Hi, surf anglers keep asking our dealers how to get a heavy bait out past the breakers, so I'd like us to build a waterproof multirotor fishing drone. It flies a line out with up to 3 kg of bait and rig, lets go within half a second of the command, and comes home. Plan on 3,000 a year. It should stay up for 23 minutes without a bait and work 800 m from the beach, on the licence-free 2.4 GHz band at no more than 20 dBm.

It'll live in salt spray, rain and wet sand, so I want IP66 when it's closed up. If it ditches after the drop, it has to float with the battery and electronics dry until somebody fetches it. The rig lies on the sand before take-off, so leave at least 60 mm free under the release. With the propellers off it has to go in a car boot: 550 x 550 mm and 250 mm high at most, and no more than 4 kg with its battery.

Anglers will swap the battery on the beach with cold hands and no tools, and a propeller with one spanner at most. Our dealers do the repairs, and they should be able to change a motor without taking the whole body apart. We're a plastics and small-machining shop. Nobody here lays up laminates or welds, so don't plan on either.

# The design

**1. What the brief asks in newtons and amperes**

I aim for 3.2 kg, not the 4 kg allowed. Hover power rises with weight to the power 1.5, so 4 kg would cut 23 minutes to about 16.
- Loaded hover: (3.2 + 3.0) x 9.81 = 61 N, or 15.2 N a rotor.
- Full thrust: I allow 26 N on each motor mount.
- Hard landing: 3 g on two legs of four, 3.2 x 9.81 x 3 / 2 = 47 N a leg.
- Bait: 30 N, hung midway between the rotors.

**2. Four large rotors in a 550 mm square**

Six rotors could lose a motor and still fly. In this square, though, their arms can't be longer than about 255 mm, and discs that don't overlap can't be wider than that. That is 59% of the disc area of four 406 mm propellers and needs about 1.3 times the power: 18 minutes. Four 330 mm propellers give about 19.

So there are four 406 mm propellers on 300 mm arms. Neighbouring axes are 424 mm apart, which leaves 18 mm between discs. The arms are fixed, because the body already fits the boot and a folding joint would need a seal round moving wires.

**3. One hull, one long seal**

A sealed box with four tube arms needs a seal at every arm. I make hull, arms and pods as two PC-ABS shells with 2.2 mm walls. Silicone 1.55 mm high is squeezed to 1.2 mm in the seam, by 23%. There are 37 shell screws; the 35 in the seam each pass through an eyelet of the seal. Two membranes behind the shoulder gills let the barometer breathe.

**4. Motors that run wet**

A sealed motor sheds its heat badly, so water runs through these and drains across the pod. The bought stator and magnets are potted; base, bell and shaft are ours.
- By estimate, loaded hover takes 0.3 N m at 5,400 rpm, against 0.35 rated. Full thrust of 25 N takes 0.51 at 7,000 rpm, against 0.55 peak.
- Two stainless 6 x 13 x 5 bearings stand 21.5 mm apart between centres.
- Plastic creeps under a screw. Four spigots of the base therefore pass through the 3 mm pod floor and meet an aluminium plate, and the screws clamp metal on metal. O-rings and a gasket seal the openings.

**5. Propellers without laminating**

Carbon would be lighter, but it needs lay-up. Ours are moulded in PA6-GF30, with a 22 mm hub 6 mm thick. I estimate 21 MPa at the root at full speed; a spin test with wet blades must confirm it. The hub cap's stud is left-handed on clockwise rotors, so drive torque tightens it. Its 16 mm flats take the spanner.

**6. A pin for the bait, not a hook on the servo**

A swinging hook puts the bait's weight on the servo's bearing, and an electromagnet draws current all the way out. A 3 mm stainless pin bridges a 5 mm slot instead and rests in plastic on both sides. Under the pin the supports stand 5.7 mm apart: 30 x 5.7 / 4 = 43 N mm, or 16 MPa.

A 7 mm crank swings 92 degrees and draws the pin 10 mm, which leaves its tip 1 mm behind the slot. If friction reaches 27 N, nearly the bait's weight, the servo needs 0.19 N m of its rated 0.3. A dry steel ring may ask for 0.28, which is still to be tested. At 400 degrees a second it opens in 0.23 s.

**7. A belly that cools and carries**

A closed hull has no airflow. The belly is a finned A380 casting; the four speed controllers press on it through thermal pads, and the release hangs from it. It spreads the bait's pull over twelve screws into the lower shell.

**8. The battery goes in endways**

A roof hatch for a 150 x 62 mm pack needs about 424 mm of seal. A tail hatch for its 62 x 40 mm end needs about half. The price is that the tail hatch sits partly under water when afloat. Two twist locks squeeze its sponge from 2.4 to 1.6 mm. Soft pads hold the pack, so there is no catch to work.

**9. Legs without welds**

Aluminium tubes, 10 x 1 mm, join in moulded tees with spring pins. The legs splay by 24 degrees to a 262 mm track. A 47 N landing bends a leg with 2.0 N m at its upper socket, 35 MPa.

**10. Power and leads**

The pack is six-cell, 6,000 mAh. Four motors at 22 A make 88 A, behind a 100 A fuse. Three phase wires run inside each arm, with a plug at both ends. The servo's lead passes the belly in a grommet. Coaxial cables reach an antenna under each front pod, clear of the metal belly. Holding the roof button for 2 s cuts all drives without the processor.

That button sits between the propellers, so the bought handset needs a stop key as well; neither is in the model yet. It must be a locking toggle: its lever has to be pulled out before it tips, so a slip in flight can't throw it. The flight board must then take the throttle from all four motors and the pulse from the servo. If the processor hangs, a watchdog, also still to be specified, must end the same signals.

**How each family is made**

- Shells, propellers, lenses, hatch, tray, deck, brackets, tees, release housing and skid rubbers: injection moulded. At 3,000 a year the moulds are justified; the shapes need draft, and slides form the tail's holes.
- Belly plate: die-cast, then drilled and tapped.
- Motor base, bell, shaft, hub cap and the release's pins: turned, with flats, pockets and tongues milled.
- Link: laser cut. Seat plate: stamped. Legs and skids: sawn and drilled.
- Seam seal, motor gaskets and button: compression moulded. Flat gaskets and pads: die-cut.
- Circuit boards: surface-mounted on FR4, with a coat against salt.
- Bought: stators and magnets, bearings, controllers, servo, battery, radio, handset, satellite receiver, antennas, plugs and fasteners.

**Order of assembly**

1. Fit the USB port to the lower shell. Build servo, release and power board on the belly plate, and screw it on.
2. Plug in the arm leads; add tray, deck and flight board.
3. Build the motors and screw them into the upper shell with button and receiver.
4. Lay the seal, close the shells, and screw on the hatch frame.
5. Join the motor plugs through the pods, then fit the lenses.
6. Screw on the landing gear. Load the battery, fit the hatch, leak-test, and add the propellers.

To change a motor, the dealer takes off the propeller and the pod's lens. That uncovers its plug and four screws, and the shells stay closed.

**Check against the brief**

- 3 kg bait: I estimate 100 N of thrust against 61 N. To be tested.
- 23 minutes unloaded: 6 Ah x 0.9 / 14 A = 0.386 h, barely 23.1 minutes. To be tested; if it falls short, weight must come off.
- Release in 0.5 s: 0.23 s at the servo's speed. To be tested with sand and salt.
- 800 m at 20 dBm, and home again: to be tested. The dipole adds about 2 dB to the module's 20 dBm, so its output must be set with cable and antenna counted.
- IP66: to be tested.
- Salt and wet sand: the open motors run on hardened stainless bearings, which seawater pits. Their life has to be measured; if it's short, ceramic ones must replace them.
- Floating: I estimate 4.4 litres of sealed volume for 3.2 kg. To be tested, with the inside still dry when it's fetched.
- 60 mm under the release: met, 68 mm.
- Size, at most 550 x 550 x 250 mm: met, 481 x 481 mm, and 216 mm high even with propellers on.
- 4 kg: 3.2 kg is my aim, not yet a sum. The pieces have to be added up and weighed.
- Battery without tools, propeller with one spanner, motor with the body closed: met. Locks and XT90 have yet to be tried with cold hands.

Weak spots. The failed motor and the roof button stay open:
- Afloat, the seam, the lenses and the lower half of the hatch are under water, so every seal counts.
- It sinks if the rig still hanging on it weighs more than about 1.2 kg in water.
- One failed motor brings it down, on anybody below. To stay up for 23 minutes, six rotors would need more than the 550 mm square; whether they may have it is still to be asked of the buyer. Meanwhile the handbook in every box must open with: "Keep everybody out from under the drone, from take-off to landing. The stop key makes it fall."
- The barometer lags by about 0.4 s behind its membranes.
- The only stop button on the aircraft sits between the propellers and takes 2 s. The handset's stop key must be specified before release, and the handbook must tell the angler to use it, and never to reach for the roof while a propeller turns.

design.py (build123d, millimetres) builds the pieces and their assembly, and ends with product, the parts list, where each made piece names the folder of its shop programs. Its other words: bodies: what moves as one, the first standing still; joins: how the copies of a body hold; joints: a tree, each at 0 in the pose drawn; after: joints that move first; holds_by: the pair that keeps a setting, or hand, or load; stops: copies that meet at the end of a range; loops: pins that close a linkage; cables: drawn only; order: each copy with the way it comes from, and how far; show: about six seconds of the product at work; comes_out: pulls right out; carries: the load of its use; yearly: how many are made in a year; spec: the ratings, loads, sizes and flows of such a product; drives: what moves each axis; tools: tool points with their payload; balances: it walks, flies, swims or balances. Part 1 of 3:

FILE: design.py
"""A floating fishing quadcopter. The nose points to -y; the aircraft's left is +x."""
import functools
import math

from build123d import *


UP, DOWN = 1, -1
ON_BASE = (Align.CENTER, Align.CENTER, Align.MIN)
DRAFT, RIB_DRAFT, DIE_DRAFT = 1, 0.6, 3

# Airframe
ARM_LENGTH, ARM_ANGLE = 300, 45  # centre to rotor
QUARTERS = [(1, -1), (-1, -1), (-1, 1), (1, 1)]  # front left, front right, rear right, rear left
SEAM = 148  # where the two shells meet
BAND_OUT, BAND_HIGH, BAND_LEAN = 1.8, 4.5, 3
WALL, RIB = 2.2, 1.1

# Hull: its plan at the seam, and the corners of its facets, on the left side
NOSE, TAIL = -144.8, 108
NOSE_BOW, NOSE_R = 2.2, 400  # nose and chin are curved in plan
HULL_PLAN = [(0, NOSE), (42, NOSE), (63.5, -115), (70.5, -42), (55.5, TAIL)]
HULL_LEANS = {UP: (6, 5, 4, 6), DOWN: (8, 8, 8, 8)}
ROOF_FRONT, ROOF_SIDE, ROOF_REAR, CREST = (39, -35, 205), (50, -10, 201), (42, TAIL, 183), 204.6
BONNET_SIDE, BONNET_FRONT, GILL_FRONT = (61, -114, 176), (39, -144, 165), (68, -44, 179)
BELT_BOTTOM, BELLY, BELLY_FLOOR = 123, 89, 2.8
LIP_FRONT, LIP_SIDE, JAW = (42, -144.3, 143), (63, -115, 143), (50, -112, 126)
CHIN_TOP, CHIN_KNEE, CHIN_FOOT = (47, -133.5, 137), (41.5, -118.5, 98), (41.5, -109.5, 90)
CHIN_BEVEL = [(39, -133.8, 137), (37, -119, 98), (47.5, -131, 137)]
BELLY_FRONT, BELLY_REAR, FLANK_TOP = (50, -60, BELLY), (45.5, TAIL, BELLY), (53.5, TAIL, 140)
NAME_HALF, NAME_FRONT, NAME_DEEP, NAME_SHALLOW = 31, 74, 3.5, 1.2  # recess for the name plate
LABEL, LABEL_Y, LABEL_DEEP = (70, 14, 2), -50, 0.5  # recess under the belly
SHOULDER_PANEL, PANEL_SUNK = [(1, -2.5), (117, -2.5), (117, -35), (-31.5, -35)], 0.6  # on the shoulder: along the roof's edge, and up the slope
GILL = [(0, 0), (-2.7, 5), (1.4, 19.5), (-13, 4)]  # a fin, from its foot
GILL_FIRST, GILL_PITCH, GILL_COUNT, GILL_SHRINK, GILL_RIM = (1.3, -23.2), 13.6, 4, 0.1, (0.9, 0.3)
LOUVRE, LOUVRE_PITCH, LOUVRE_ANGLE, LOUVRE_DEEP = 2.6, 6.2, 25, 1  # three slots in the first and in the third gill
# The barometer breathes through the third gill and a plenum behind it, which drains through its slots. The two membranes give a lag of 0.4 s.
MEMBRANE, MEMBRANE_T, VENT_AT, VENT_TURN, VENT_RIM, PLENUM = (36, 20, 3), 0.3, (35.5, -11), 10, 1.8, 0.8

# Arm, along x from the centre; +y is the flank that faces the other arm of the same side
ARM_ROOT, ARM_END = 46, 290
ARM_INNER, ARM_OUTER = [(75, 26.5), (270, 16)], [(120, -35), (272, -19.5)]
ARM_LEANS = {UP: 8, DOWN: 11}
ARM_RIDGE = {UP: [(85, -1, 168), (268, -1, 163.5)], DOWN: [(90, -3, 118), (265, -2, 130.5)]}
ARM_EAVES = {UP: [(75, 25.5, 155), (120, -34, 155)], DOWN: [(75, 22, 122), (120, -31, 126)]}
ARM_BLEND, BAND_BLEND = 5, 9
ARM_RIBS, RIB_TOPS = {UP: (152, 184, 232), DOWN: (184, 232)}, {UP: 154, DOWN: 137}

# Pod
POD_R, POD_LEAN, POD_TOP, POD_BOTTOM, POD_EDGE = 26.7, 1.2, 169, 123.5, 1.5
CUP_R, CUP_FLOOR, DRAIN_WIDE = 23.5, 164.5, 1.6
CUP_PLATE, DRAIN_DEEP, DRAIN_R, DRAIN_D = 3, 0.8, 18.5, 2.5  # the motor runs wet and drains across its cup
POD_WIRE_HOLE, POD_KEY_HOLE = 22, 6.4  # with the lens off, they give the way to the motor's plug and screws

# Seam: the groove's walls, the tongue and the seal lie this far inside the outer wall
GROOVE, GROOVE_DEEP = (-0.8, 1.2), 2.4
TONGUE, TONGUE_HIGH = (-0.5, 0.9), 1.2
SEAL, SEAL_HIGH = (-0.45, 0.85), 1.55
SEAL_TURN, SEAL_EXIT, SEAL_PAD = TAIL - 1.8, 50.2, 4  # in the tail it turns inward, then aft, and butts into the frame's gasket
EYELET, EYELET_WEB, EYELET_SEAT, EYELET_SLOT = 5, 1, 5.6, 1.6  # the seal has an eyelet on a web for each screw in the seam

# Bosses for thread-forming screws: outside, pilot hole, clearance hole
BOSS, PILOT, CLEAR = {2.9: 6.4, 2.2: 4.8}, {2.9: 2.36, 2.2: 1.8}, {2.9: 3.2, 2.2: 2.5}
INNER_SCREWS, OUTER_SCREWS, SCREW_INSET = (90, 168, 210, 254), (140, 198, 254), 9.5  # shell screws along an arm
NOSE_SCREWS, FLANK_SCREW, FLANK_JOINT, POD_SCREW = [(0, -137.5), (30, -137.5)], (56.5, -4), 166, 17.5
TOWER_D, TOWER_BORE, TOWER_HEAD, TOWER_SEAL = 9, 6, 7.6, (5.4, 0.75)
TOWER_FLOOR = {SEAM: 4, FLANK_JOINT: 2.5}

# Motor, from the underside of its base
MOTOR_D, MOTOR_HIGH, BELL_BOSS_D, BELL_BOSS, BOSS_CHAMFER = 46, 42, 22, 1.5, 1
BASE_HIGH, BASE_GROOVES, RING_GROOVES, RING_FROM, RING_TO = 18, (7.5, 10, 12.5, 15), (35.5, 37.3), 18.5, 39
FINE_GROOVE, EDGE = (0.7, 0.3), 0.4
BASE_FLOOR, SKIRT_BORE, STEM_D, STEM_FOOT_D, STEM_TOP, STEM_BORE, CLIP_ROOM = 8, 43, 17, 20, 29.5, 11.5, (14, 3)
BEARING, BEARING_SEAT, JOURNAL = (6, 13, 5), 12.99, 5.99  # 686, sealed and stainless, in an N7 seat; the journal slides in by hand
WAVE_WASHER, WAVE_FITTED = (6.2, 8.2, 0.8), 0.5  # under the shaft's collar it sets both bearings with 12 N
STATOR_D, STATOR_FROM, STATOR_HIGH, TEETH, MAGNETS, MAGNET_T, RING_BORE = 38.4, 20, 13, 12, 14, 2, 43
BELL_SPIGOT, BELL_HUB_D, BELL_FROM, BELL_FIT, BOND_LINE = 1.5, 16, 33, 0.03, 0.03
SHAFT_HEAD_D, SHAFT_FLANGE_D, SHAFT_COLLAR_D, SHAFT_FROM, CIRCLIP, CIRCLIP_GROOVE = 11, 13, 8, 0.8, (5.7, 8.4, 0.7), 0.8
STUD_D, STUD_CORE, STUD_TAPPED, STUD_DRILLED = 6, 5, 11, 12.5  # M6
STUD_PILOT, STUD_PILOT_DEEP, STUD_PILOT_PLAY = 6.5, 2.3, 0.02  # the counterbore that centres the propeller
MOTOR_PCD, MOTOR_SCREW, MOTOR_CORE, MOTOR_TAPPED, MOTOR_DRILLED = 25, 3, 2.5, 5.8, 6.6  # four blind M3 on a 25 circle
SPIGOT_D, SPIGOT_HOLE, SPIGOT_SEAL = 5, 5.2, 7.6  # the screws clamp the seat plate on four spigots of the base, not on the plastic
WIRE_R, WIRE_PITCH, WIRE_D = 17, 4.2, 2.5  # phase wires, 16 AWG
GASKET_T, GASKET_SEAT = 1.5, 1.15  # of the silicone gaskets under the motors and the belly plate
NIPPLE, NIPPLE_HIGH, NIPPLE_BORE, NIPPLE_FLANGE, NIPPLE_SEAT = (14, 5.6), BASE_FLOOR + 1, 2.2, 1.3, 2.1
SEAT_R, SEAT_T, SEAT_NOTCH, SEAT_NOTCH_AT, SEAT_HOLE, SEAT_WINDOW = 17.5, 2, 10, 22, 3.4, 12

# Propeller. A row: radius, leading and trailing edge across it, their heights over the root's underside, thickness
# At 7,000 rpm and 25 N a blade pulls with 640 N and bends its root with 0.7 N m: 21 MPa, and 14 in loaded hover; wet nylon endures 35.
PROP_Z = CUP_FLOOR + MOTOR_HIGH + BELL_BOSS
PROP_ROOT_D, PROP_ROOT_T, PROP_BORE, PROP_EDGE = 22, 6, 7.98, 0.9
BLADE = [(4, 9.6, -9.6, 3, 3, 5.6), (14, 8, -11, 3.2, 1.8, 5.8), (24, 7.2, -13, 4, -0.2, 5.5), (36, 7, -18, 4.8, -3.4, 4.6),
         (50, 7, -24.5, 5.2, -5.8, 3.6), (66, 6.8, -28, 5.3, -6.2, 3), (90, 6.3, -28.5, 5.1, -4.1, 2.5), (125, 5.5, -24.5, 4.9, -1, 2.1),
         (160, 4.3, -17.5, 4.8, 1.7, 1.7), (183, 3.2, -11, 4.8, 3, 1.4), (197, 2.2, -6.5, 4.8, 3.8, 1.2), (203, 0.4, -3.4, 4.7, 4.3, 1.1)]
PROP_ANGLES = (40, -40, 45, -45)
CAP_D, CAP_FLATS, CAP_T = 21, 16, 2
CAP_SHANK_D, CAP_SHANK, CAP_RELIEF = 8, PROP_ROOT_T - 0.4, (4.6, 1.5)
CAP_PILOT, CAP_TIP = PROP_ROOT_T + 2, PROP_ROOT_T + 9.5  # where its pilot and its stud end, under its head

# Lens, light board and antenna
LENS_R, LENS_FOOT_R, LENS_HIGH, LENS_WALL = 25.7, 21.8, 10.5, 1.8
LENS_SCREW_R, LENS_SCREW_ANGLES, LENS_BORE, LENS_SCREW_Z = 17.5, (60, 180, 300), 5.4, -6
LENS_MOUTH, LENS_GROOVE, LENS_PILOT, LENS_RING, LENS_BOSS = 21.6, (22.7, 24.6, 1.15), 1, (46, 1.5), 10
LENS_SPIGOT, LENS_NOTCH, LENS_SEAL = 6.6, 6.9, (5, 0.75)  # each screw tower passes the board and holds an O-ring against the pod
BOARD_T, LIGHT_R, LIGHT_HOLE, LIGHT_PLUG = 1.6, 21.2, 4, (-5.5, 0)
ANTENNA_D, ANTENNA_LONG, ANTENNA_STUD = 10, 59, (6, 6)
ANTENNA_SEAL, ANTENNA_PAD, MMCX, MMCX_NOSE = (8.4, 0.75), (20, 1.2), (3.4, 7), (2.4, 3)

# Landing gear
SKID_X, SKID_Z, SKID_LENGTH, TUBE_D, TUBE_WALL, SOCKET_D = 131, 7, 284, 10, 1, 10.1
LEG_SPLAY, LEG_PAD_Z, LEG_PAD, PAD_HIGH, PAD_LEAN = 24, 119.5, (39, 30, 4), 13, 6
BRACKET, BRACKET_T, BRACKET_SCREWS, BRACKET_SOCKET, BRACKET_BOLT = (35, 26, 3), 3, (25, 17), 15, 10.5
SOCKET_OUT, SOCKET_FLOOR_D, LEG_TOP_GAP, LEG_FOOT_GAP, BOLT_HOLE = 13.4, 10.15, 3.4, 7.5, 3.1
TEE_D, TEE_LENGTH, TEE_SOCKET = 13.6, 22, 29
TEE_PIN, TEE_PIN_X, TEE_PIN_UP = (2, 12), -5, 18  # two spring pins in each tee place and clock it on its skid and its leg
PAD_PILOT, LEAD_IN = (7.7, 1), 0.5
PLUG_HIGH, PLUG_DEEP, PLUG_TIGHT, PLUG_BARB, PLUG_CORE = 6.5, 12, 0.6, 0.2, 3.4  # end cap of a skid
SLEEVE_D, SLEEVE_BORE, SLEEVE_LENGTH, SLEEVE_Y, SLEEVE_RIBS, SLEEVE_GROOVE = 14, 9.5, 64, 41, 6, (3, 0.6)

# Hatch, seen from behind: x across, y up from its centre, z out of the tail
HATCH_Z = 149.5
TAIL_FACE = Plane((0, TAIL, HATCH_Z), x_dir=(-1, 0, 0), z_dir=(0, 1, 0))
OPENING, THROAT, SLEEVE_DEEP = (72, 47, 4), (68, 43, 2.2), 4
FRAME_OUTLINE = [(37, -44.5), (48, -30), (54, -8), (52.7, 17), (41, 32.5)]
FRAME_T, FRAME_RIM, FRAME_HIGH, FRAME_SCREWS = 2.4, 1.8, 5.4, (92, 31)
FRAME_BOSS, FRAME_PILOT, SILL_RAMP = (4.6, 7.6), 6.4, 0.8
FRAME_CORES, FRAME_CORE_GAP, FRAME_CORE_DEEP = {UP: 4.4, DOWN: 10}, 2.4, 5.4  # blind slots under the frame core out the ribs of its bosses
FRAME_GASKET, FRAME_EARS, FRAME_GASKET_T, FRAME_SEAT, FRAME_SEAT_PLAY = (80, 55, 6), (104.6, 8), 2, 1.3, 0.3  # its ears cover the seam and the shell seal's ends
COVER, COVER_Z, COVER_T = (82, 57, 4), 4, 2.2
PANEL, PANEL_Y, PANEL_DEEP, FINGER_TAB = (66, 35, 2), 1, 0.8, (32, 2.4, 3.5)
HATCH_GASKET, HATCH_GASKET_HOLE, HATCH_GASKET_T = (79, 54, 5), (69, 44, 2.7), 2.4
LIP_HIGH, LIP_T, LIP_PLAY = 7, 1.9, 0.7  # the cover's lip stiffens it and centres it in the frame
PUSHER_X, PUSHER, PUSHER_WALL, PUSHER_PAD_T, PUSHER_SQUEEZED = 14.5, (12, 15, 2.5), 1.6, 4, 3  # the cover holds the battery forward on two pads
HINGE_Y, HINGE_Z, HINGE_HALF, HINGE_OPEN = -37.5, COVER_Z + COVER_T / 2, 27, 164
KNUCKLE_R, KNUCKLE_LONG, LUG, LUG_HIGH, HINGE_PIN, HINGE_PLAY = 2.2, 9, (4.6, 14, 1.5), 8.6, (2, 12), 0.3
HINGE_KNURL, HINGE_FREE, KNUCKLE_BORE = (2.1, 4.4), 2.2, 8  # the pins' knurled ends are fast in the frame
LOCK_X, LOCK_HUB_D, LOCK_LOBE_R, LOCK_BAR, LOCK_T, LOCK_HIGH, LOCK_RAMP = 47, 8.6, 10, (21, 3.4), 2.8, 4.2, 1.4
LOCK_POST_D, LOCK_RING, LOCK_GAP, LOCK_WASHER, LOCK_LAND = 5.2, (5, 1), 0.8, (3.2, 9, 0.8), 1.5
LOCK_LUG, LOCK_STOP, LOCK_OPEN = (5.7, 2.4), (4.4, 7), 180  # a lug on the hub meets a block of the frame when locked and when open
PORT_Z, PORT_COVER, PORT_T, PORT_SCREW_X = 98.5, (27, 10.5), 2.4, 9.5
PORT_HOLE, PORT_PAD, PORT_PAD_T, USB_BODY = (9.2, 3.6), (13, 7, 1.5), 1, (12, 6, 8)  # USB-C
PORT_INSERT, PORT_SEAT, PORT_BULGE = (3, 4), 0.8, 0.75  # M2

# Power button
BUTTON, BUTTON_Y, BUTTON_PROUD = (21, 16, 3), -1, 1.3
BUTTON_BOARD, BUTTON_BOARD_TOP, BUTTON_SCREWS, BUTTON_PLUG = (32, 27, 2), 191, (26, 21), (-7, 1)
BUTTON_FLANGE, BUTTON_SEAT, BUTTON_WALL, SWITCH_HIGH, SWITCH_GAP = 2, 1.5, 1.5, 2.5, 0.3

# Belly plate, with z = 0 on the belly
PLATE, PLATE_Y, PLATE_T = (84, 134, 7), 26.5, 2.5
PLATE_SIDE_SCREWS, PLATE_SCREW_PITCH, PLATE_END_SCREWS = 35, 29, (25, 61)
FIN, FIN_HIGH, FIN_GRID, FIN_PITCH = (1.7, 8.6), 3.5, (13, 10), (4.5, 11)
BAY, BAY_RIM, BAY_PLAY = (56, 108, 4), 2, 0.6  # the opening that it shuts
PLATE_GASKET, PLATE_SEAT = (1.5, 4.5), 4.6  # the gasket's edges and its seat's lie this far outside the opening, inside the screws
POWER_POSTS, POST_D, POWER_Z = [(0, -15), (22, 25), (0, 65)], 5, 103
SMALL_SCREW, SMALL_CORE, SMALL_TAPPED, SMALL_DRILLED = 2.5, 2.05, 5.2, 6  # M2.5
GROMMET_AT, GROMMET, GROMMET_SQUEEZE = (0, 73.5), (2, 5, 8), 0.5

# Bait release
HOOK_Z, HOOK_D, HOOK_BORE, HOOK_SLOT, HOOK_TIP, HOOK_POINT = 73.5, 3, 3.2, 5, -6.5, 0.5
CHEEK, CHEEK_LOW, GUIDE_END = (9, 4), 69.5, 16
KEEL, KEEL_WALL, KEEL_LOW, KEEL_END, KEEL_RAMP, KEEL_WELL = 10.8, 1.6, 68, 50, 4.5, (8.5, 12)  # it sheds the line, and covers link and crank
HOUSING, HOUSING_T, HOUSING_Z, HOUSING_SCREWS = (27, 26, 3), 2.2, 80.5, (19, 15)
HOUSING_TAPPED, HOUSING_DRILLED = 4.6, 5.4  # 2.5 of metal stays under the holes
HOOK_HEAD_D, HOOK_HEAD, HOOK_TONGUE, HOOK_EYE = 6, 2, (2, 6.5), 6
SERVO, SERVO_X, SERVO_Y, SERVO_Z, SERVO_SHAFT_Y = (27, 28, 13), 3.5, 47.5, 80, 40
SERVO_TAB_X, SERVO_TAB, SERVO_SCREW_PITCH, SERVO_LUG = 9, (2, 37, 6), 33, (4, 4, 10)
CRANK_R, CRANK_SWING, LINK_WIDE, LINK_T, CLEVIS_D, CLEVIS_HOLE, PLAY = 7, 46, 5.5, 1, 2, 2.1, 0.15
CLEVIS_HEAD, CLEVIS_GROOVE, CLEVIS_END = (3.8, 0.8), (1.5, 0.5), 1.2

# Battery, tray and deck
# The pack lies between soft pads, which bear on it with about 15 N each; it may be 2 larger each way.
BATTERY, BATTERY_Y, BATTERY_TAB = (62, 150, 40), 2, (14, 32, 0.8)
TRAY_FLOOR = HATCH_Z - THROAT[1] / 2
TRAY_WALL, TRAY_REAR, TRAY_LOW, TRAY_GAP = 1.8, 103, 146, 1.5
TRAY_FLARE, TRAY_RAMP, TRAY_MOUTH = (2.2, 12), (4, 1), (80, 6)  # its mouth is wider and lower than the hatch's throat
TRAY_FEET, TRAY_FOOT_Z, TRAY_CUP, TRAY_CUP_WALL = [(24, -50), (24, 94)], 100, 9.2, 1.6
PAD, PAD_T, PAD_SQUEEZED = (50, 30, 3), 5, 3.5
DECK_Z = TRAY_FLOOR + BATTERY[2] + PAD_SQUEEZED
DECK_T, DECK_REAR, DECK_SCREWS, DECK_EAR = 2, 62, [(37.3, -66), (37.3, 52)], 10
XT90, XT90_Y, XT90_POLES, XT90_LONG, XT90_NOSE = (21, 10.5, 3), 93.5, 11, 16, 6.5  # joined outside the hatch, and laid behind the pack
BALANCE_PLUG, BALANCE_Y, BALANCE_HIGH = (18, 4.5, 0.5), 80.2, 7.5  # JST XH, seven pins

# Electronics
ESC, ESC_X, ESC_YS = (21, 36, 7), 14.5, (-1, 51)
ESC_PINS, ESC_PINS_Y, ESC_SOCKET_Y = [(-6.5, 2), (6.5, 2), (0, 0.6)], 14, -23.2  # plus, minus and throttle: x from its middle, and diameter
THERMAL_PAD_T, THERMAL_SQUEEZED = 1.5, 1.2
MR30, MR30_LONG, MR30_NOSE, PLUG_GRIP = (11, 5, 1.5), 7, 4, 0.02  # the plug of a motor's three phases
PHASE_LANE, PHASE_PITCH, PHASE_Z, PHASE_PLUG_AT = -2.3, 2.8, SEAM - 2, (293, 138.2)  # the pod's pair hangs over the hole behind the lens
POWER_BOARD, POWER_Y = (54, 92, 3), 25
TERMINAL_HOLES = {3: 3.75, 2: 2.15, 0.6: 0.85}  # plated, for the battery's leads and the controllers' pins
POWER_PLUGS = {"battery": (21.5, 65), "harness": (22.6, -8), "servo": (-10.5, 66)}
FLIGHT_BOARD, FLIGHT_Y, FLIGHT_HOLES, DAMPER, INSERT = (54, 54, 3), -42, 45, (7, 6), (4, 4)  # holes on a 45 square
FLIGHT_Z = DECK_Z + DECK_T + INSERT[1] + DAMPER[1]
FLIGHT_PLUGS = {"harness": (27, 0), "light 1": (27, -13), "light 2": (-27, -13), "light 3": (-27, 13), "light 4": (27, 13),
                "usb": (-27, 0), "gnss": (0, -27), "radio": (8, 27), "button": (-8, 27)}
HARNESS = ["+5V", "+5V", "GND", "GND", "M1", "M2", "M3", "M4", "SERVO", "KEY", "GND", "CURRENT", "VOLTAGE", "GND"]  # from the power board to the flight board
PLUG_AXIS, PLUG_TOP, SERVO_PLUG_TOP = 1.5, 4.3, 8  # of a side-entry and a top-entry JST SH plug and a JST PH plug, over its board
GNSS, GNSS_Y, GNSS_Z, GNSS_SCREW_X = (41, 38, 3), -106, 160, 17
RADIO, RADIO_Y, RADIO_SCREW_X, RADIO_POST = (44, 28, 2), 35, 18.5, 4


def sin(a):
    return math.sin(math.radians(a))


def cos(a):
    return math.cos(math.radians(a))


def tan(a):
    return math.tan(math.radians(a))


def across(p):
    """The same point on the other side of the aircraft."""
    return (-p[0], *p[1:])


def both(points):
    return [q for p in points for q in ((p, across(p)) if p[0] else (p,))]


def left(points):
    return [p for p in points if p[0] >= 0]


def leaning(p, q, lean, side, inset):
    """A wall through the line p to q of the seam, its outside on the right, that leans in as it leaves the seam."""
    along = (Vector(*q) - Vector(*p)).normalized()
    out = Vector(along.Y, -along.X)
    return Plane(Vector(*p, SEAM) - out * inset, z_dir=out * cos(lean) + Vector(0, 0, side * sin(lean)))


def facet(a, b, c, side, inset=0):
    """A face through three corners that looks up or down."""
    out = (Vector(b) - Vector(a)).cross(Vector(c) - Vector(a)).normalized()
    out *= math.copysign(1, out.Z * side)
    return Plane(Vector(a) - out * inset, z_dir=out)


def level(z, side):
    return Plane((0, 0, z), z_dir=(0, 0, side))


def bowed(plane):
    """A face of the nose, curved across the aircraft."""
    up = plane.z_dir.cross(Vector(1, 0, 0))
    centre = Vector(0, plane.origin.Y, plane.origin.Z) + plane.z_dir * (NOSE_BOW - NOSE_R)
    return Solid.make_cylinder(NOSE_R, 4 * NOSE_R, Plane(centre - up * 2 * NOSE_R, x_dir=(-1, 0, 0), z_dir=up))


def faceted(faces):
    """The body on the side of +x that lies behind all these flat or bowed faces."""
    with BuildPart() as body:
        Box(*[2 * ARM_LENGTH] * 3, align=(Align.MIN, Align.CENTER, Align.CENTER))
        for face in faces:
            if isinstance(face, Plane):
                split(bisect_by=face, keep=Keep.BOTTOM)
            else:
                add(face, mode=Mode.INTERSECT)
    return body.part


def post(at, d, tip, root, draft=DRAFT):
    """A boss, or the pin for a hole, that is d across at its tip and widens toward its root."""
    return Solid.make_cone(d / 2, d / 2 + abs(root - tip) * tan(draft), abs(root - tip), Plane((*at[:2], tip), x_dir=(1, 0, 0), z_dir=(0, 0, root - tip)))


def pin(at, d, z0, z1):
    return Solid.make_cylinder(d / 2, abs(z1 - z0), Plane((*at[:2], min(z0, z1))))


def pilot(at, screw_d, mouth, end, grow=0):
    """The cored hole for a thread-forming screw."""
    return post(at, PILOT[screw_d] + 2 * grow - 2 * abs(end - mouth) * tan(RIB_DRAFT), end, mouth, RIB_DRAFT)


def rounded(size, at=(0, 0), grow=0):
    """A rectangle (wide, long, corner radius), grown all round."""
    with BuildSketch() as outline:
        with Locations(at):
            RectangleRounded(size[0] + 2 * grow, size[1] + 2 * grow, size[2] + grow)
    return outline.face()


def oval(size, at=(0, 0), angle=0):
    with BuildSketch() as outline:
        with Locations(at):
            SlotOverall(*size, rotation=angle)
    return outline.face()


def drafted(outline, root, tip, draft=DRAFT):
    """A pad, or the steel for a pocket, that has this outline at its root and narrows toward its tip."""
    face = outline.translate((0, 0, root))
    face = face if face.normal_at().Z * (tip - root) > 0 else -face
    with BuildPart() as pad:
        extrude(face, amount=abs(tip - root), taper=draft)
    return pad.part


def rib(p, q, tip, root, thick=RIB, draft=RIB_DRAFT):
    """A rib from p to q, this thick at its tip."""
    p, q = Vector(*p), Vector(*q)
    along = (q - p).normalized()
    beside = Vector(-along.Y, along.X)
    ends = []
    for z, more in ((tip, 0), (root, abs(root - tip) * tan(draft))):
        a, b, half = p - along * more + Vector(0, 0, z), q + along * more + Vector(0, 0, z), beside * (thick / 2 + more)
        ends.append(Wire.make_polygon([a - half, b - half, b + half, a + half]))
    return Solid.make_loft(ends, ruled=True)


def turned(profile):
    """A round piece from the corners (radius, height) of its section."""
    with BuildPart() as piece:
        with BuildSketch(Plane.XZ):
            Polygon(*profile, align=None)
        revolve(axis=Axis.Z)
    return piece.part


def ring(bore, outside, z0, z1):
    return turned([(bore / 2, z0), (outside / 2, z0), (outside / 2, z1), (bore / 2, z1)])


def tapped(d, core, tapped_deep, drilled_deep, point=118):
    """A blind tapped hole, down from z = 0."""
    return turned([(0, 0), (d / 2, 0), (d / 2, -tapped_deep), (core / 2, -tapped_deep), (core / 2, -drilled_deep), (0, -drilled_deep - core / 2 / tan(point / 2))])


def grid(size, at=(0, 0)):
    return [(at[0] + i * size[0] / 2, at[1] + j * size[1] / 2) for i in (1, -1) for j in (1, -1)]


def on_arm(quarter, r, t=0):
    """Where a point of an arm, r along it and t across, lies in the plan."""
    return (quarter[0] * (r * cos(ARM_ANGLE) + t * sin(ARM_ANGLE)), quarter[1] * (r * sin(ARM_ANGLE) - t * cos(ARM_ANGLE)))


def on_arms(points):
    return [on_arm(quarter, *p) for quarter in QUARTERS for p in points]


def flank(edge, r):
    (r0, t0), (r1, t1) = edge
    return t0 + (r - r0) * (t1 - t0) / (r1 - r0)


def circle_of(radius, angles, centre=0):
    return [(centre + radius * cos(a), radius * sin(a)) for a in angles]


# Places that several pieces share
MOTOR_HOLES = circle_of(MOTOR_PCD / 2, (45, 135, 225, 315))
WIRE_HOLES = [(-WIRE_R, k * WIRE_PITCH) for k in (-1, 0, 1)]
SHAFT_COLLAR = STEM_TOP + WAVE_FITTED
DRAIN_HOLES = circle_of(DRAIN_R, (90, 270))
LENS_HOLES = circle_of(LENS_SCREW_R, LENS_SCREW_ANGLES)
FOOT_R = SKID_X / cos(ARM_ANGLE)
LEG_RISE = LEG_PAD_Z - SKID_Z
LEG_R = FOOT_R - LEG_RISE * tan(LEG_SPLAY)
LEG_LENGTH = round(LEG_RISE / cos(LEG_SPLAY) - LEG_TOP_GAP - LEG_FOOT_GAP, 1)
ARM_SCREWS = [(r, flank(edge, r) - way * SCREW_INSET, flank(edge, r)) for edge, way, row in ((ARM_INNER, 1, INNER_SCREWS), (ARM_OUTER, -1, OUTER_SCREWS)) for r in row]
SEAM_TIES = ([(on_arm(q, r, t), on_arm(q, r, wall)) for q in QUARTERS for r, t, wall in ARM_SCREWS]  # a screw in the seam, and the wall beside it
             + [(on_arm(q, ARM_LENGTH + POD_SCREW), on_arm(q, ARM_LENGTH + POD_R)) for q in QUARTERS] + [(p, (p[0], NOSE - NOSE_BOW)) for p in both(NOSE_SCREWS)])
FLANK_SCREWS = [(*p, FLANK_JOINT) for p in both([FLANK_SCREW])]
SHELL_SCREWS = [(*p, SEAM) for p, wall in SEAM_TIES] + FLANK_SCREWS  # x, y and the height at which the two shells bear
PLATE_SCREWS = both([(PLATE_SIDE_SCREWS, PLATE_Y + k * PLATE_SCREW_PITCH) for k in (-1.5, -0.5, 0.5, 1.5)]
                    + [(PLATE_END_SCREWS[0], PLATE_Y + k * PLATE_END_SCREWS[1]) for k in (-1, 1)])
HOUSING_Y = (HOOK_TIP + GUIDE_END) / 2
CRANK_PIN = (SERVO_SHAFT_Y - CRANK_R * sin(CRANK_SWING), SERVO_Z - CRANK_R * cos(CRANK_SWING))  # y and z, with the hook shut
HOOK_PIN = (GUIDE_END + HOOK_EYE, HOOK_Z)
LINK_LENGTH = math.dist(CRANK_PIN, HOOK_PIN)
BATTERY_FRONT, BATTERY_REAR = BATTERY_Y - BATTERY[1] / 2, BATTERY_Y + BATTERY[1] / 2
TRAY_HALF, TRAY_FRONT = BATTERY[0] / 2 + TRAY_GAP, BATTERY_FRONT - PAD_SQUEEZED
DAMPERS = grid((FLIGHT_HOLES, FLIGHT_HOLES), (0, FLIGHT_Y))
BUTTON_HOLES = grid(BUTTON_SCREWS, (0, BUTTON_Y))


# The skin

def hull_walls(side, inset, leans):
    nose, *flanks = (leaning(p, q, lean, side, inset) for p, q, lean in zip(HULL_PLAN, HULL_PLAN[1:], leans))
    return [*flanks, bowed(nose)]


def arm_walls(side, inset, lean):
    ends = [Plane((ARM_ROOT, 0, 0), z_dir=(-1, 0, 0)), Plane((ARM_END, 0, 0), z_dir=(1, 0, 0))]
    return [leaning(*ARM_INNER[::-1], lean, side, inset), leaning(*ARM_OUTER, lean, side, inset), *ends]


def tail_wall(side, inset):
    """Upright outside, where a slide forms it; drafted inside."""
    return leaning((1, TAIL), (0, TAIL), RIB_DRAFT * (inset > 0), side, max(inset, 0))


def on_left_arms(shape):
    front = shape.rotate(Axis.Z, -ARM_ANGLE)
    return [front, front.mirror(Plane.XZ)]


def blend_pod(body, radius):
    """Rounds the corner in which the arm meets the pod."""
    cone = body.faces().filter_by(GeomType.CONE)
    corner = [e for f in cone for e in f.edges() if e.geom_type not in (GeomType.CIRCLE, GeomType.LINE)]
    fillet(corner, radius)


def arm(side, inset):
    """Half an arm with its pod; inset gives a surface that far inside."""
    past = SEAM - side * BAND_HIGH
    roof = [facet(*ARM_RIDGE[side], eave, side, inset) for eave in ARM_EAVES[side]]
    end = (POD_TOP if not inset else CUP_FLOOR - inset * CUP_PLATE / WALL) if side == UP else POD_BOTTOM + inset
    reach = 2 * POD_R
    with BuildPart() as body:
        add(faceted([*arm_walls(side, inset, ARM_LEANS[side]), *roof, level(past, -side)]))
        add(post((ARM_LENGTH, 0), 2 * (POD_R - inset - reach * tan(POD_LEAN)), SEAM + side * reach, past, POD_LEAN))
        if not inset:
            blend_pod(body, ARM_BLEND)
        with Locations((ARM_LENGTH, 0, end + side * reach)):
            Box(reach + 4 * ARM_BLEND, 2 * reach, 2 * reach, mode=Mode.SUBTRACT)
        if side == DOWN:
            add(drafted(rounded(LEG_PAD, (LEG_R, 0), -inset), LEG_PAD_Z + PAD_HIGH, LEG_PAD_Z + inset * BELLY_FLOOR / WALL, PAD_LEAN))
    return body.part


@functools.cache
def band(side):
    """The raised band that runs round the seam."""
    limits = [level(SEAM + side * BAND_HIGH, side), level(SEAM, -side)]
    with BuildPart() as limb:
        add(faceted([*arm_walls(side, -BAND_OUT, BAND_LEAN), *limits]))
        add(post((ARM_LENGTH, 0), 2 * (POD_R + BAND_OUT - BAND_HIGH * tan(BAND_LEAN)), SEAM + side * BAND_HIGH, SEAM, BAND_LEAN))
        blend_pod(limb, BAND_BLEND)
    with BuildPart() as body:
        add(on_left_arms(limb.part))
        add(faceted([*hull_walls(side, -BAND_OUT, [BAND_LEAN] * 4), tail_wall(side, 0), *limits]))
    return body.part


def roof_z(y):
    return ROOF_FRONT[2] + (y - ROOF_FRONT[1]) * (ROOF_REAR[2] - ROOF_FRONT[2]) / (ROOF_REAR[1] - ROOF_FRONT[1])


SHOULDER = Plane(ROOF_SIDE, x_dir=Vector(ROOF_REAR) - Vector(ROOF_SIDE), z_dir=facet(ROOF_SIDE, ROOF_REAR, GILL_FRONT, UP).z_dir)


def on_shoulder(outline, low, high):
    """An upright prism through an outline on the left shoulder, between two heights over that facet."""
    low, high = (Vector(0, 0, v / SHOULDER.z_dir.Z) for v in (low, high))
    return Solid.extrude((SHOULDER * outline).translate(low), high - low)


@functools.cache
def skin(side, inset=0):
    """The left side of the airframe, above or below the seam, as one solid; inset gives a surface that far inside, open at the seam."""
    seam = level(SEAM - side * bool(inset), -side)
    walls = [*hull_walls(side, inset, HULL_LEANS[side]), tail_wall(side, inset), seam]
    with BuildPart() as body:
        add(on_left_arms(arm(side, inset)))
        split(bisect_by=seam, keep=Keep.BOTTOM)
        if side == UP:
            corners = [(ROOF_FRONT, across(ROOF_FRONT), ROOF_REAR), (ROOF_FRONT, across(ROOF_FRONT), BONNET_FRONT),
                       (ROOF_FRONT, ROOF_SIDE, BONNET_SIDE), (ROOF_SIDE, ROOF_REAR, GILL_FRONT)]
            hull = faceted(walls + [facet(*c, UP, inset) for c in corners] + [level(CREST - inset, UP)])
            add(hull if inset else hull - on_shoulder(Face(Wire.make_polygon(SHOULDER_PANEL)), -PANEL_SUNK, 1))
            a, rim = (NAME_HALF, NAME_FRONT, roof_z(NAME_FRONT)), (NAME_HALF + NAME_SHALLOW, TAIL, roof_z(TAIL))
            b, c = (NAME_HALF - NAME_DEEP, NAME_FRONT + NAME_DEEP, a[2] - NAME_DEEP), (0, TAIL, rim[2] - NAME_SHALLOW)
            recess = [facet(*corner, DOWN, -inset) for corner in ((a, across(a), b), (b, across(b), c), (a, b, rim))]
            add(faceted(recess), mode=Mode.SUBTRACT)
        else:
            lip = [bowed(facet(LIP_FRONT, across(LIP_FRONT), CHIN_TOP, DOWN, inset)), facet(LIP_FRONT, LIP_SIDE, JAW, DOWN, inset)]
            add(faceted([*walls, *lip, level(BELT_BOTTOM + inset, DOWN)]))
            floor = inset * BELLY_FLOOR / WALL
            chin = [facet(*CHIN_BEVEL, DOWN, inset), *(bowed(facet(a, across(a), b, DOWN, inset)) for a, b in ((CHIN_TOP, CHIN_KNEE), (CHIN_KNEE, CHIN_FOOT)))]
            flanks = [facet(CHIN_TOP, CHIN_KNEE, BELLY_FRONT, DOWN, inset), facet(BELLY_FRONT, BELLY_REAR, FLANK_TOP, DOWN, inset)]
            bottom = [facet(CHIN_FOOT, across(CHIN_FOOT), BELLY_FRONT, DOWN, floor), level(BELLY + floor, DOWN)]
            add(faceted([*flanks, *bottom, tail_wall(side, inset), level(SEAM - BAND_HIGH, UP), *chin]))
        if not inset:
            add(band(side))
    return body.part


def outside(side, inset):
    """All that lies outside the skin at that inset: it trims ribs and bosses."""
    with BuildPart() as air:
        Box(*[3 * ARM_LENGTH] * 3)
        add(skin(side, inset), mode=Mode.SUBTRACT)
    return air.part


@functools.cache
def seam_plan(inset):
    """The left side's plan at the seam, this far inside the outer wall; at the seal's exit it reaches back to the tail face."""
    slab = [level(SEAM + 1, UP), level(SEAM, DOWN)]
    up_to = lambda x, y: [leaning((x, 0), (x, 1), 0, UP, 0), leaning((1, y), (0, y), 0, UP, 0), leaning((0, 0), (1, 0), 0, UP, 0)]
    with BuildPart() as plan:
        add(on_left_arms(faceted(arm_walls(UP, inset, 0) + slab) + pin((ARM_LENGTH, 0), 2 * (POD_R - inset), SEAM, SEAM + 1)))
        add(faceted(hull_walls(UP, inset, [0] * 4) + slab + [leaning((1, SEAL_TURN), (0, SEAL_TURN), 0, UP, inset)]))
        add([faceted(slab + up_to(HULL_PLAN[-1][0] + SEAL_PAD, SEAL_TURN - inset)), faceted(slab + up_to(SEAL_EXIT - inset, TAIL))])
    return plan.faces().sort_by(Axis.Z)[-1].translate((0, 0, -SEAM - 1))


def seam_strip(insets, eyelet=0, web=0):
    """A strip that runs along the left side of the seam between two insets, and out through the tail; with an eyelet on a web at each screw."""
    with BuildSketch() as strip:
        add(seam_plan(insets[0]))
        add(seam_plan(insets[1]), mode=Mode.SUBTRACT)
        if eyelet:
            for p, wall in [tie for tie in SEAM_TIES if tie[0][0] >= 0]:
                way = Vector(wall) - Vector(p)
                with Locations(Pos(p) * Rot(0, 0, math.degrees(math.atan2(way.Y, way.X)))):
                    Circle(eyelet / 2)
                    Rectangle(way.length, web, align=(Align.MIN, Align.CENTER))
            add(seam_plan(insets[0]), mode=Mode.INTERSECT)
    return strip.face()


# The shells

def gill(k, grow=0):
    """The outline of a fin on the shoulder."""
    size = 1 - k * GILL_SHRINK
    with BuildSketch() as fin:
        Polygon(*[(GILL_FIRST[0] + k * GILL_PITCH + u * size, GILL_FIRST[1] + v * size) for u, v in GILL], align=None)
        if grow:
            offset(amount=grow)
    return fin.face()


def plenum(grow=0):
    return Pos(VENT_AT) * Rot(0, 0, VENT_TURN) * rounded(MEMBRANE, grow=grow - VENT_RIM)


def louvres(k, within=None):
    with BuildSketch() as slots:
        with Locations(Pos(GILL_FIRST[0] + k * GILL_PITCH, GILL_FIRST[1]) * Rot(0, 0, LOUVRE_ANGLE)):
            with GridLocations(0, LOUVRE_PITCH * (1 - k * GILL_SHRINK), 1, 3, align=(Align.CENTER, Align.MIN)):
                Rectangle(4 * GILL_PITCH, LOUVRE, align=(Align.CENTER, Align.MIN))
        for limit in filter(None, (gill(k), within)):
            add(limit, mode=Mode.INTERSECT)
    return slots.faces()


def gills():
    """The fins on the left shoulder: what their rims add, and what their floors and louvres take."""
    rims = [on_shoulder(gill(k, GILL_RIM[0]), -WALL / 2, GILL_RIM[1]) for k in range(GILL_COUNT)]
    floors = [on_shoulder(gill(k), -PANEL_SUNK if k % 2 else 0, 1) for k in range(GILL_COUNT)]
    slots = [on_shoulder(slot, -LOUVRE_DEEP, 1) for k in (0, 2) for slot in louvres(k)] + [on_shoulder(slot, -2 * WALL, 1) for slot in louvres(2, plenum())]
    return rims, floors + slots


def arm_ribs(side):
    """Ribs across the arms, and from each screw boss to the wall beside it; the lower ones carry the seal's webs."""
    root, tie_top = SEAM + side * 32, SEAM + side * GROOVE_DEEP
    return ([rib(on_arm(q, r, flank(ARM_INNER, r)), on_arm(q, r, flank(ARM_OUTER, r)), RIB_TOPS[side], root) for q in left(QUARTERS) for r in ARM_RIBS[side]]
            + [rib(p, wall, tie_top, root) for p, wall in SEAM_TIES if p[0] >= 0])


def tail_ribs(side):
    """The pad under the seal's turn, and the boss for a screw of the hatch frame."""
    root, (x, z), (wide, long) = SEAM + side * (SEAM - BELLY), (FRAME_SCREWS[0] / 2, HATCH_Z + side * FRAME_SCREWS[1] / 2), FRAME_BOSS
    return [rib((x, TAIL - 1), (HULL_PLAN[-1][0], TAIL - 1), SEAM, root, 2 * (SEAL_PAD - 1)), rib((x, TAIL - long), (x, TAIL), z - side * wide / 2, root, wide)]


def frame_pilots(side, grow=0):
    (x, y), d, long = (v / 2 for v in FRAME_SCREWS), PILOT[2.2] + 2 * grow, FRAME_CORES[side]
    cores = [drafted(oval((long + 2 * grow, d), p, 90), 1, -FRAME_CORE_DEEP - grow, 0) for p in both([(x, side * (y + FRAME_CORE_GAP + long / 2))])]
    return [TAIL_FACE * hole for hole in [*(pin(p, d, 1, -FRAME_PILOT - grow) for p in both([(x, side * y)])), *cores]]


def hatch_opening(grow=0):
    return TAIL_FACE * drafted(rounded(OPENING, grow=grow), 1, -SLEEVE_DEEP, 0)


def wire_slot(grow=0):
    """The gasket's nipple takes the phase wires through it, in the pod and in the motor's base."""
    return oval([v + 2 * grow for v in NIPPLE], (-WIRE_R, 0), 90)


def cup():
    """What the motor's cup, its drain, its rounded rim, the seals' seats and the holes in its floor take from a pod."""
    rim = POD_R - (POD_TOP - SEAM) * tan(POD_LEAN)
    with BuildPart() as cut:
        with BuildSketch(Plane.XZ):
            with BuildLine():
                Polyline((rim - POD_EDGE, POD_TOP), (rim - POD_EDGE, POD_TOP + 1), (rim + ARM_BLEND, POD_TOP + 1), (rim + ARM_BLEND, POD_TOP - POD_EDGE), (rim + 0.3, POD_TOP - POD_EDGE))
                RadiusArc((rim + 0.3, POD_TOP - POD_EDGE), (rim - POD_EDGE, POD_TOP), -1.5 * POD_EDGE)
            make_face()
        revolve(axis=Axis.Z)
        add(post((0, 0), 2 * CUP_R, CUP_FLOOR, POD_TOP + 1))
        add(rib((0, -DRAIN_R - DRAIN_D), (0, POD_R + 1), CUP_FLOOR - DRAIN_DEEP, POD_TOP + 1, DRAIN_WIDE, DRAFT))
        add([drafted(wire_slot(NIPPLE_SEAT), CUP_FLOOR, CUP_FLOOR - GASKET_SEAT, 0), *(pin(p, SPIGOT_SEAL, CUP_FLOOR - TOWER_SEAL[1], CUP_FLOOR) for p in MOTOR_HOLES)])
        add([pin(p, SPIGOT_HOLE, CUP_FLOOR - CUP_PLATE - 1, CUP_FLOOR) for p in MOTOR_HOLES])
        add(drafted(wire_slot(), CUP_FLOOR, CUP_FLOOR - CUP_PLATE - 1, 0))
    return cut.part.translate((ARM_LENGTH, 0, 0))


def button_window():
    return drafted(rounded(BUTTON, (0, BUTTON_Y), 0.3), BUTTON_BOARD_TOP, CREST)


def make_upper_shell():
    seat, (rims, fins) = BUTTON_BOARD_TOP + BUTTON_SEAT, gills()
    small = [(GNSS_SCREW_X, GNSS_Y, GNSS_Z), *((*p, BUTTON_BOARD_TOP) for p in left(BUTTON_HOLES))]
    seam = [s for s in left(SHELL_SCREWS) if s[2] == SEAM]
    with BuildPart() as inside:
        add([post(s, TOWER_HEAD, s[2], CREST, RIB_DRAFT) for s in left(SHELL_SCREWS)] + [post(s, BOSS[2.2], s[2], CREST, RIB_DRAFT) for s in small] + arm_ribs(UP) + tail_ribs(UP))
        add(drafted(rounded(BUTTON, (0, BUTTON_Y), 3.2), CREST, seat))
        add(on_shoulder(plenum(VENT_RIM) - plenum(), -WALL - PLENUM, -WALL / 2 - 0.5))
        add(outside(UP, WALL / 2), mode=Mode.SUBTRACT)
    with BuildPart() as pilots:  # cored up to the wall
        add([pilot(s, 2.9, SEAM - TONGUE_HIGH, CREST) for s in seam] + [pilot(s, 2.2, s[2], CREST) for s in small] + [pilot(FLANK_SCREW, 2.9, FLANK_JOINT, FLANK_JOINT + 12)])
        add(outside(UP, WALL / 2).translate((0, 0, -0.4)), mode=Mode.SUBTRACT)
    with BuildPart() as shell:
        add(skin(UP))
        add(skin(UP, WALL), mode=Mode.SUBTRACT)
        add([inside.part, *rims, drafted(seam_strip(TONGUE), SEAM, SEAM - TONGUE_HIGH, 0), *(pin(s, EYELET, SEAM - TONGUE_HIGH, SEAM) for s in seam)])
        add([pilots.part, hatch_opening(), *frame_pilots(UP), button_window(), *on_left_arms(cup()), *fins], mode=Mode.SUBTRACT)
        split(bisect_by=Plane.YZ)
        mirror(about=Plane.YZ)
    return shell.part


def blind_bosses():
    """The left side's bosses for screws that come from below: place, screw, the face that they enter, top."""
    return ([(p, 2.9, BELLY, BELLY + 9.5) for p in left(PLATE_SCREWS)]
            + [(p, 2.9, LEG_PAD_Z, LEG_PAD_Z + 9) for p in left(on_arms(grid(BRACKET_SCREWS, (LEG_R, 0))))]
            + [(p, 2.2, POD_BOTTOM - LENS_PILOT, POD_BOTTOM + LENS_BOSS) for p in left(on_arms(circle_of(LENS_SCREW_R, LENS_SCREW_ANGLES, ARM_LENGTH)))])


def screw_wells(grow=0):
    """The holes in the lower shell's left side that are open from below."""
    return ([post(s, TOWER_BORE + 2 * grow, s[2] - TOWER_FLOOR[s[2]] + grow, BELLY, RIB_DRAFT) for s in left(SHELL_SCREWS)]
            + [pilot(p, d, face - 0.1, top - 1.5 + grow, grow) for p, d, face, top in blind_bosses()])


def tail_holes(grow=0):
    """The holes that a slide forms in the lower shell's tail."""
    port = PORT_Z - HATCH_Z
    return [TAIL_FACE * hole for hole in [drafted(oval([v + 2 * grow for v in PORT_HOLE], (0, port)), 1, -SLEEVE_DEEP, 0),
                                          *(pin(p, PORT_INSERT[0] + 2 * grow, 1, -PORT_INSERT[1] - 0.8 - grow) for p in both([(PORT_SCREW_X, port)]))]] + frame_pilots(DOWN, grow)

def seal_groove():
    return drafted(seam_strip(GROOVE, EYELET_SEAT, EYELET_SLOT), SEAM + 1, SEAM - GROOVE_DEEP, 0)


def make_lower_shell():
    floor, screws, pods = BELLY + BELLY_FLOOR, left(SHELL_SCREWS), left(on_arms([(ARM_LENGTH, 0)]))
    keys = left(on_arms([(ARM_LENGTH + r, t) for r, t in MOTOR_HOLES]))
    with BuildPart() as inside:
        add([post(s, TOWER_D, SEAM, BELT_BOTTOM - 10) for s in screws if s[2] == SEAM] + arm_ribs(DOWN) + tail_ribs(DOWN))
        add([post(p, BOSS[d], top, face) for p, d, face, top in blind_bosses()] + [post(p, BOSS[2.9], TRAY_FOOT_Z, BELLY) for p in TRAY_FEET]
            + [rib((PORT_SCREW_X, TAIL - 6.5), (PORT_SCREW_X, TAIL), PORT_Z + 2.8, BELLY, 5.4)])
        add(outside(DOWN, WALL / 2), mode=Mode.SUBTRACT)
    with BuildPart() as shell:
        add(skin(DOWN))
        add(skin(DOWN, WALL), mode=Mode.SUBTRACT)
        add([inside.part, post(FLANK_SCREW, TOWER_D, FLANK_JOINT, BELT_BOTTOM + WALL / 2), *(pin(p, 2 * LENS_MOUTH - 0.3, POD_BOTTOM - LENS_PILOT, POD_BOTTOM + 1) for p in pods)])
        add([post(p, PAD_PILOT[0], LEG_PAD_Z - PAD_PILOT[1], LEG_PAD_Z) for p in left(on_arms([(LEG_R, 0)]))])
        add([*screw_wells(), *(pin(s, CLEAR[2.9], s[2] - TOWER_FLOOR[s[2]] - 1, s[2]) for s in screws), pin(FLANK_SCREW, TOWER_SEAL[0], FLANK_JOINT - TOWER_SEAL[1], FLANK_JOINT),
             *tail_holes(), hatch_opening(), seal_groove(),
             *(pilot(p, 2.9, TRAY_FOOT_Z, floor - 0.5) for p in TRAY_FEET),
             *(pin(p, d, POD_BOTTOM - LENS_PILOT - 1, POD_BOTTOM + WALL + 1) for places, d in ((pods, POD_WIRE_HOLE), (keys, POD_KEY_HOLE)) for p in places),
             drafted(rounded(BAY, (0, PLATE_Y)), BELLY, floor + 1, 0),
             drafted(rounded(BAY, (0, PLATE_Y), PLATE_SEAT), BELLY - 1, BELLY + GASKET_SEAT, 0),
             drafted(rounded(LABEL, (0, LABEL_Y)), BELLY - 1, BELLY + LABEL_DEEP, 0)], mode=Mode.SUBTRACT)
        mirror(about=Plane.YZ)
    return shell.part


def make_shell_seal():
    with BuildPart() as seal:
        extrude(seam_strip(SEAL, EYELET, EYELET_WEB), amount=SEAL_HIGH, dir=(0, 0, 1))
        mirror(about=Plane.YZ)
        with Locations(*[p for p, wall in SEAM_TIES]):
            Hole(CLEAR[2.9] / 2)
    return seal.part


def make_vent_membrane():
    return sheet_piece(MEMBRANE, MEMBRANE_T)


# Motor and propeller

def fine_grooves(heights):
    wide, deep = FINE_GROOVE
    return [ring(MOTOR_D - 2 * deep, MOTOR_D + 1, z, z + wide) for z in heights]


def make_motor_base():
    r, seat, (room_d, room) = MOTOR_D / 2, BEARING_SEAT / 2, CLIP_ROOM
    with BuildPart() as base:
        with BuildSketch(Plane.XZ):
            Polygon((room_d / 2, 0), (r - EDGE, 0), (r, EDGE), (r, BASE_HIGH), (SKIRT_BORE / 2, BASE_HIGH), (SKIRT_BORE / 2, BASE_FLOOR),
                    (STEM_FOOT_D / 2, BASE_FLOOR), (STEM_FOOT_D / 2, STATOR_FROM), (STEM_D / 2, STATOR_FROM), (STEM_D / 2, STEM_TOP - EDGE),
                    (STEM_D / 2 - EDGE, STEM_TOP), (seat + EDGE, STEM_TOP), (seat, STEM_TOP - EDGE), (seat, STEM_TOP - BEARING[2]),
                    (STEM_BORE / 2, STEM_TOP - BEARING[2]), (STEM_BORE / 2, room + BEARING[2]), (seat, room + BEARING[2]),
                    (seat, room + (room_d / 2 - seat)), (room_d / 2, room), align=None)
        revolve(axis=Axis.Z)
        add(fine_grooves(BASE_GROOVES), mode=Mode.SUBTRACT)
        with Locations(*[(*p, -CUP_PLATE) for p in MOTOR_HOLES]):
            Cylinder(SPIGOT_D / 2, CUP_PLATE, align=ON_BASE)
            add(tapped(MOTOR_SCREW, MOTOR_CORE, CUP_PLATE + MOTOR_TAPPED, CUP_PLATE + MOTOR_DRILLED, 140).rotate(Axis.X, 180), mode=Mode.SUBTRACT)
        with Locations(*DRAIN_HOLES):
            Cylinder(DRAIN_D / 2, BASE_FLOOR, align=ON_BASE, mode=Mode.SUBTRACT)
        extrude(wire_slot(), amount=BASE_FLOOR, mode=Mode.SUBTRACT)
    return base.part


def make_bell():
    r, bore, under, top = MOTOR_D / 2, SHAFT_HEAD_D / 2, RING_TO - BELL_SPIGOT, MOTOR_HIGH + BELL_BOSS
    spigot = RING_BORE / 2 - BOND_LINE
    with BuildPart() as bell:
        with BuildSketch(Plane.XZ):
            Polygon((bore + EDGE, BELL_FROM), (BELL_HUB_D / 2, BELL_FROM), (BELL_HUB_D / 2, under), (spigot - EDGE, under), (spigot, under + EDGE),
                    (spigot, RING_TO), (r, RING_TO), (r, MOTOR_HIGH - EDGE), (r - EDGE, MOTOR_HIGH), (BELL_BOSS_D / 2, MOTOR_HIGH),
                    (BELL_BOSS_D / 2, top - BOSS_CHAMFER), (BELL_BOSS_D / 2 - BOSS_CHAMFER, top), (bore, top), (bore, BELL_FROM + EDGE), align=None)
        revolve(axis=Axis.Z)
    return bell.part


def make_shaft():
    """Right-handed and left-handed shafts differ only in their tapped thread. The head is knurled for the bell."""
    r, head, top, clip = JOURNAL / 2, (SHAFT_HEAD_D + BELL_FIT) / 2, MOTOR_HIGH + BELL_BOSS, CLIP_ROOM[1]
    with BuildPart() as shaft:
        with BuildSketch(Plane.XZ):
            Polygon((0, SHAFT_FROM), (r - EDGE, SHAFT_FROM), (r, SHAFT_FROM + EDGE), (r, SHAFT_COLLAR), (SHAFT_COLLAR_D / 2, SHAFT_COLLAR),
                    (SHAFT_COLLAR_D / 2, BELL_FROM - 1), (SHAFT_FLANGE_D / 2, BELL_FROM - 1), (SHAFT_FLANGE_D / 2, BELL_FROM), (head, BELL_FROM),
                    (head, top - EDGE), (head - EDGE, top), (0, top), align=None)
        revolve(axis=Axis.Z)
        add(ring(CIRCLIP[0], BEARING[0] + 1, clip - CIRCLIP_GROOVE, clip), mode=Mode.SUBTRACT)  # DIN 471
        with Locations((0, 0, top)):
            add([tapped(STUD_D, STUD_CORE, STUD_TAPPED, STUD_DRILLED), pin((0, 0), STUD_PILOT, -STUD_PILOT_DEEP, 0)], mode=Mode.SUBTRACT)
    return shaft.part


def make_stator():
    with BuildPart() as stator:
        with BuildSketch(Plane.XY.offset(STATOR_FROM)):
            Circle(STATOR_D / 2)
            Circle(STATOR_D / 2 - 1.2, mode=Mode.SUBTRACT)
            with PolarLocations(STATOR_D / 2, TEETH, 180 / TEETH):
                Rectangle(4, 2, mode=Mode.SUBTRACT)
            with PolarLocations(STATOR_D / 2 - 5, TEETH):
                Rectangle(9, 2.6)
            Circle(STEM_FOOT_D / 2 + 1)
            Circle(STEM_D / 2 + 0.02, mode=Mode.SUBTRACT)
        extrude(amount=STATOR_HIGH)
        with BuildSketch(Plane.YZ.offset(STEM_FOOT_D / 2 + 1.5)) as coil:
            with Locations((0, STATOR_FROM + STATOR_HIGH / 2)):
                SlotOverall(STATOR_HIGH + 5.5, 5.6, rotation=90)
        winding = extrude(amount=6, mode=Mode.PRIVATE)
        with PolarLocations(0, TEETH):
            add(winding)
    return stator.part


def make_magnet_ring():
    with BuildPart() as rotor:
        add(ring(RING_BORE, MOTOR_D, RING_FROM, RING_TO))
        add(fine_grooves(RING_GROOVES), mode=Mode.SUBTRACT)
        with BuildSketch(Plane.XY.offset(STATOR_FROM - 0.5)):
            Circle(RING_BORE / 2 + 0.5)
            Circle(RING_BORE / 2 - MAGNET_T, mode=Mode.SUBTRACT)
            with PolarLocations(RING_BORE / 2 - MAGNET_T, MAGNETS):
                Rectangle(2 * MAGNET_T, 1.6, mode=Mode.SUBTRACT)
        extrude(amount=STATOR_HIGH + 1)
    return rotor.part


def make_motor_gasket():
    """Its flange seals between the motor and the cup; its nipple is stretched over the phase wires."""
    with BuildPart() as gasket:
        extrude(wire_slot(NIPPLE_FLANGE), amount=GASKET_T)
        add(drafted(wire_slot(), GASKET_SEAT + NIPPLE_HIGH, GASKET_SEAT - CUP_PLATE, 0))
        with Locations(*WIRE_HOLES):
            Hole(NIPPLE_BORE / 2)
    return gasket.part


def make_seat_plate():
    with BuildPart() as plate:
        with BuildSketch() as outline:
            Circle(SEAT_R)
            with PolarLocations(SEAT_NOTCH_AT, 2):
                Circle(SEAT_NOTCH, mode=Mode.SUBTRACT)
            fillet([v for v in outline.vertices() if abs(v.Y) > 1], 1)
            Circle(SEAT_WINDOW / 2, mode=Mode.SUBTRACT)
            with Locations(*MOTOR_HOLES):
                Circle(SEAT_HOLE / 2, mode=Mode.SUBTRACT)
        extrude(amount=SEAT_T)
    return plate.part


CHORD_STATIONS = [0, 0.06, 0.16, 0.3, 0.5, 0.75, 1]


def mean_line(row):
    """A blade section's cambered middle, from its leading to its trailing edge."""
    r, lead, trail, lead_z, trail_z, thick = row
    return [Vector(r, lead + (trail - lead) * u, lead_z + (trail_z - lead_z) * (u - 0.4 * u * (1 - u))) for u in CHORD_STATIONS]


def blade_section(row):
    half = [Vector(0, 0, (PROP_EDGE + (row[5] - PROP_EDGE) * sin(180 * u ** 0.6)) / 2) for u in CHORD_STATIONS]  # blunt edges
    back, face = ([p + h * side for p, h in zip(mean_line(row), half)] for side in (UP, DOWN))
    return Wire([Edge.make_spline(back, parameters=CHORD_STATIONS), Edge.make_line(back[-1], face[-1]),
                 Edge.make_spline(face, parameters=CHORD_STATIONS), Edge.make_line(face[0], back[0])])


def moulded_propeller():
    """16 x 5.5 inches."""
    with BuildPart() as propeller:
        Cylinder(PROP_ROOT_D / 2, PROP_ROOT_T, align=ON_BASE)
        with PolarLocations(0, 2):
            add(Solid.make_loft([blade_section(row) for row in BLADE]))
    return propeller.part


def make_propeller_ccw():
    with BuildPart() as propeller:
        add(moulded_propeller())
        Hole(PROP_BORE / 2)
    return propeller.part


def make_propeller_cw():
    with BuildPart() as propeller:
        add(make_propeller_ccw())
        mirror(about=Plane.XZ, mode=Mode.REPLACE)
    return propeller.part


def make_hub_cap():
    """Its knurled shank is pressed through the propeller's root, and its pilot centres it in the shaft; the M6 stud is right-handed or left-handed."""
    shank, guide, stud, (relief_d, relief) = CAP_SHANK_D / 2, (STUD_PILOT - STUD_PILOT_PLAY) / 2, STUD_D / 2, CAP_RELIEF
    with BuildPart() as cap:
        with BuildSketch(Plane.XZ):
            Polygon((0, CAP_T), (CAP_D / 2 - EDGE, CAP_T), (CAP_D / 2, CAP_T - EDGE), (CAP_D / 2, 0), (shank, 0), (shank, EDGE - CAP_SHANK),
                    (shank - EDGE, -CAP_SHANK), (guide, -CAP_SHANK), (guide, EDGE / 2 - CAP_PILOT), (guide - EDGE / 2, -CAP_PILOT), (relief_d / 2, -CAP_PILOT),
                    (relief_d / 2, -CAP_PILOT - relief), (stud, -CAP_PILOT - relief), (stud, 0.7 - CAP_TIP), (stud - 0.7, -CAP_TIP), (0, -CAP_TIP), align=None)
        revolve(axis=Axis.Z)
        Box(2 * CAP_D, CAP_FLATS, 4 * CAP_D, mode=Mode.INTERSECT)
    return cap.part


# Lights and antennas

def lens_room():
    """The hollow of a lens, without its screw towers."""
    floor = LENS_WALL - LENS_HIGH
    return turned([(0, 0), (LENS_MOUTH, 0), (LENS_MOUTH, -2.8), (LENS_FOOT_R - 0.4, floor + 1.2), (LENS_FOOT_R - 1.6, floor), (0, floor)])
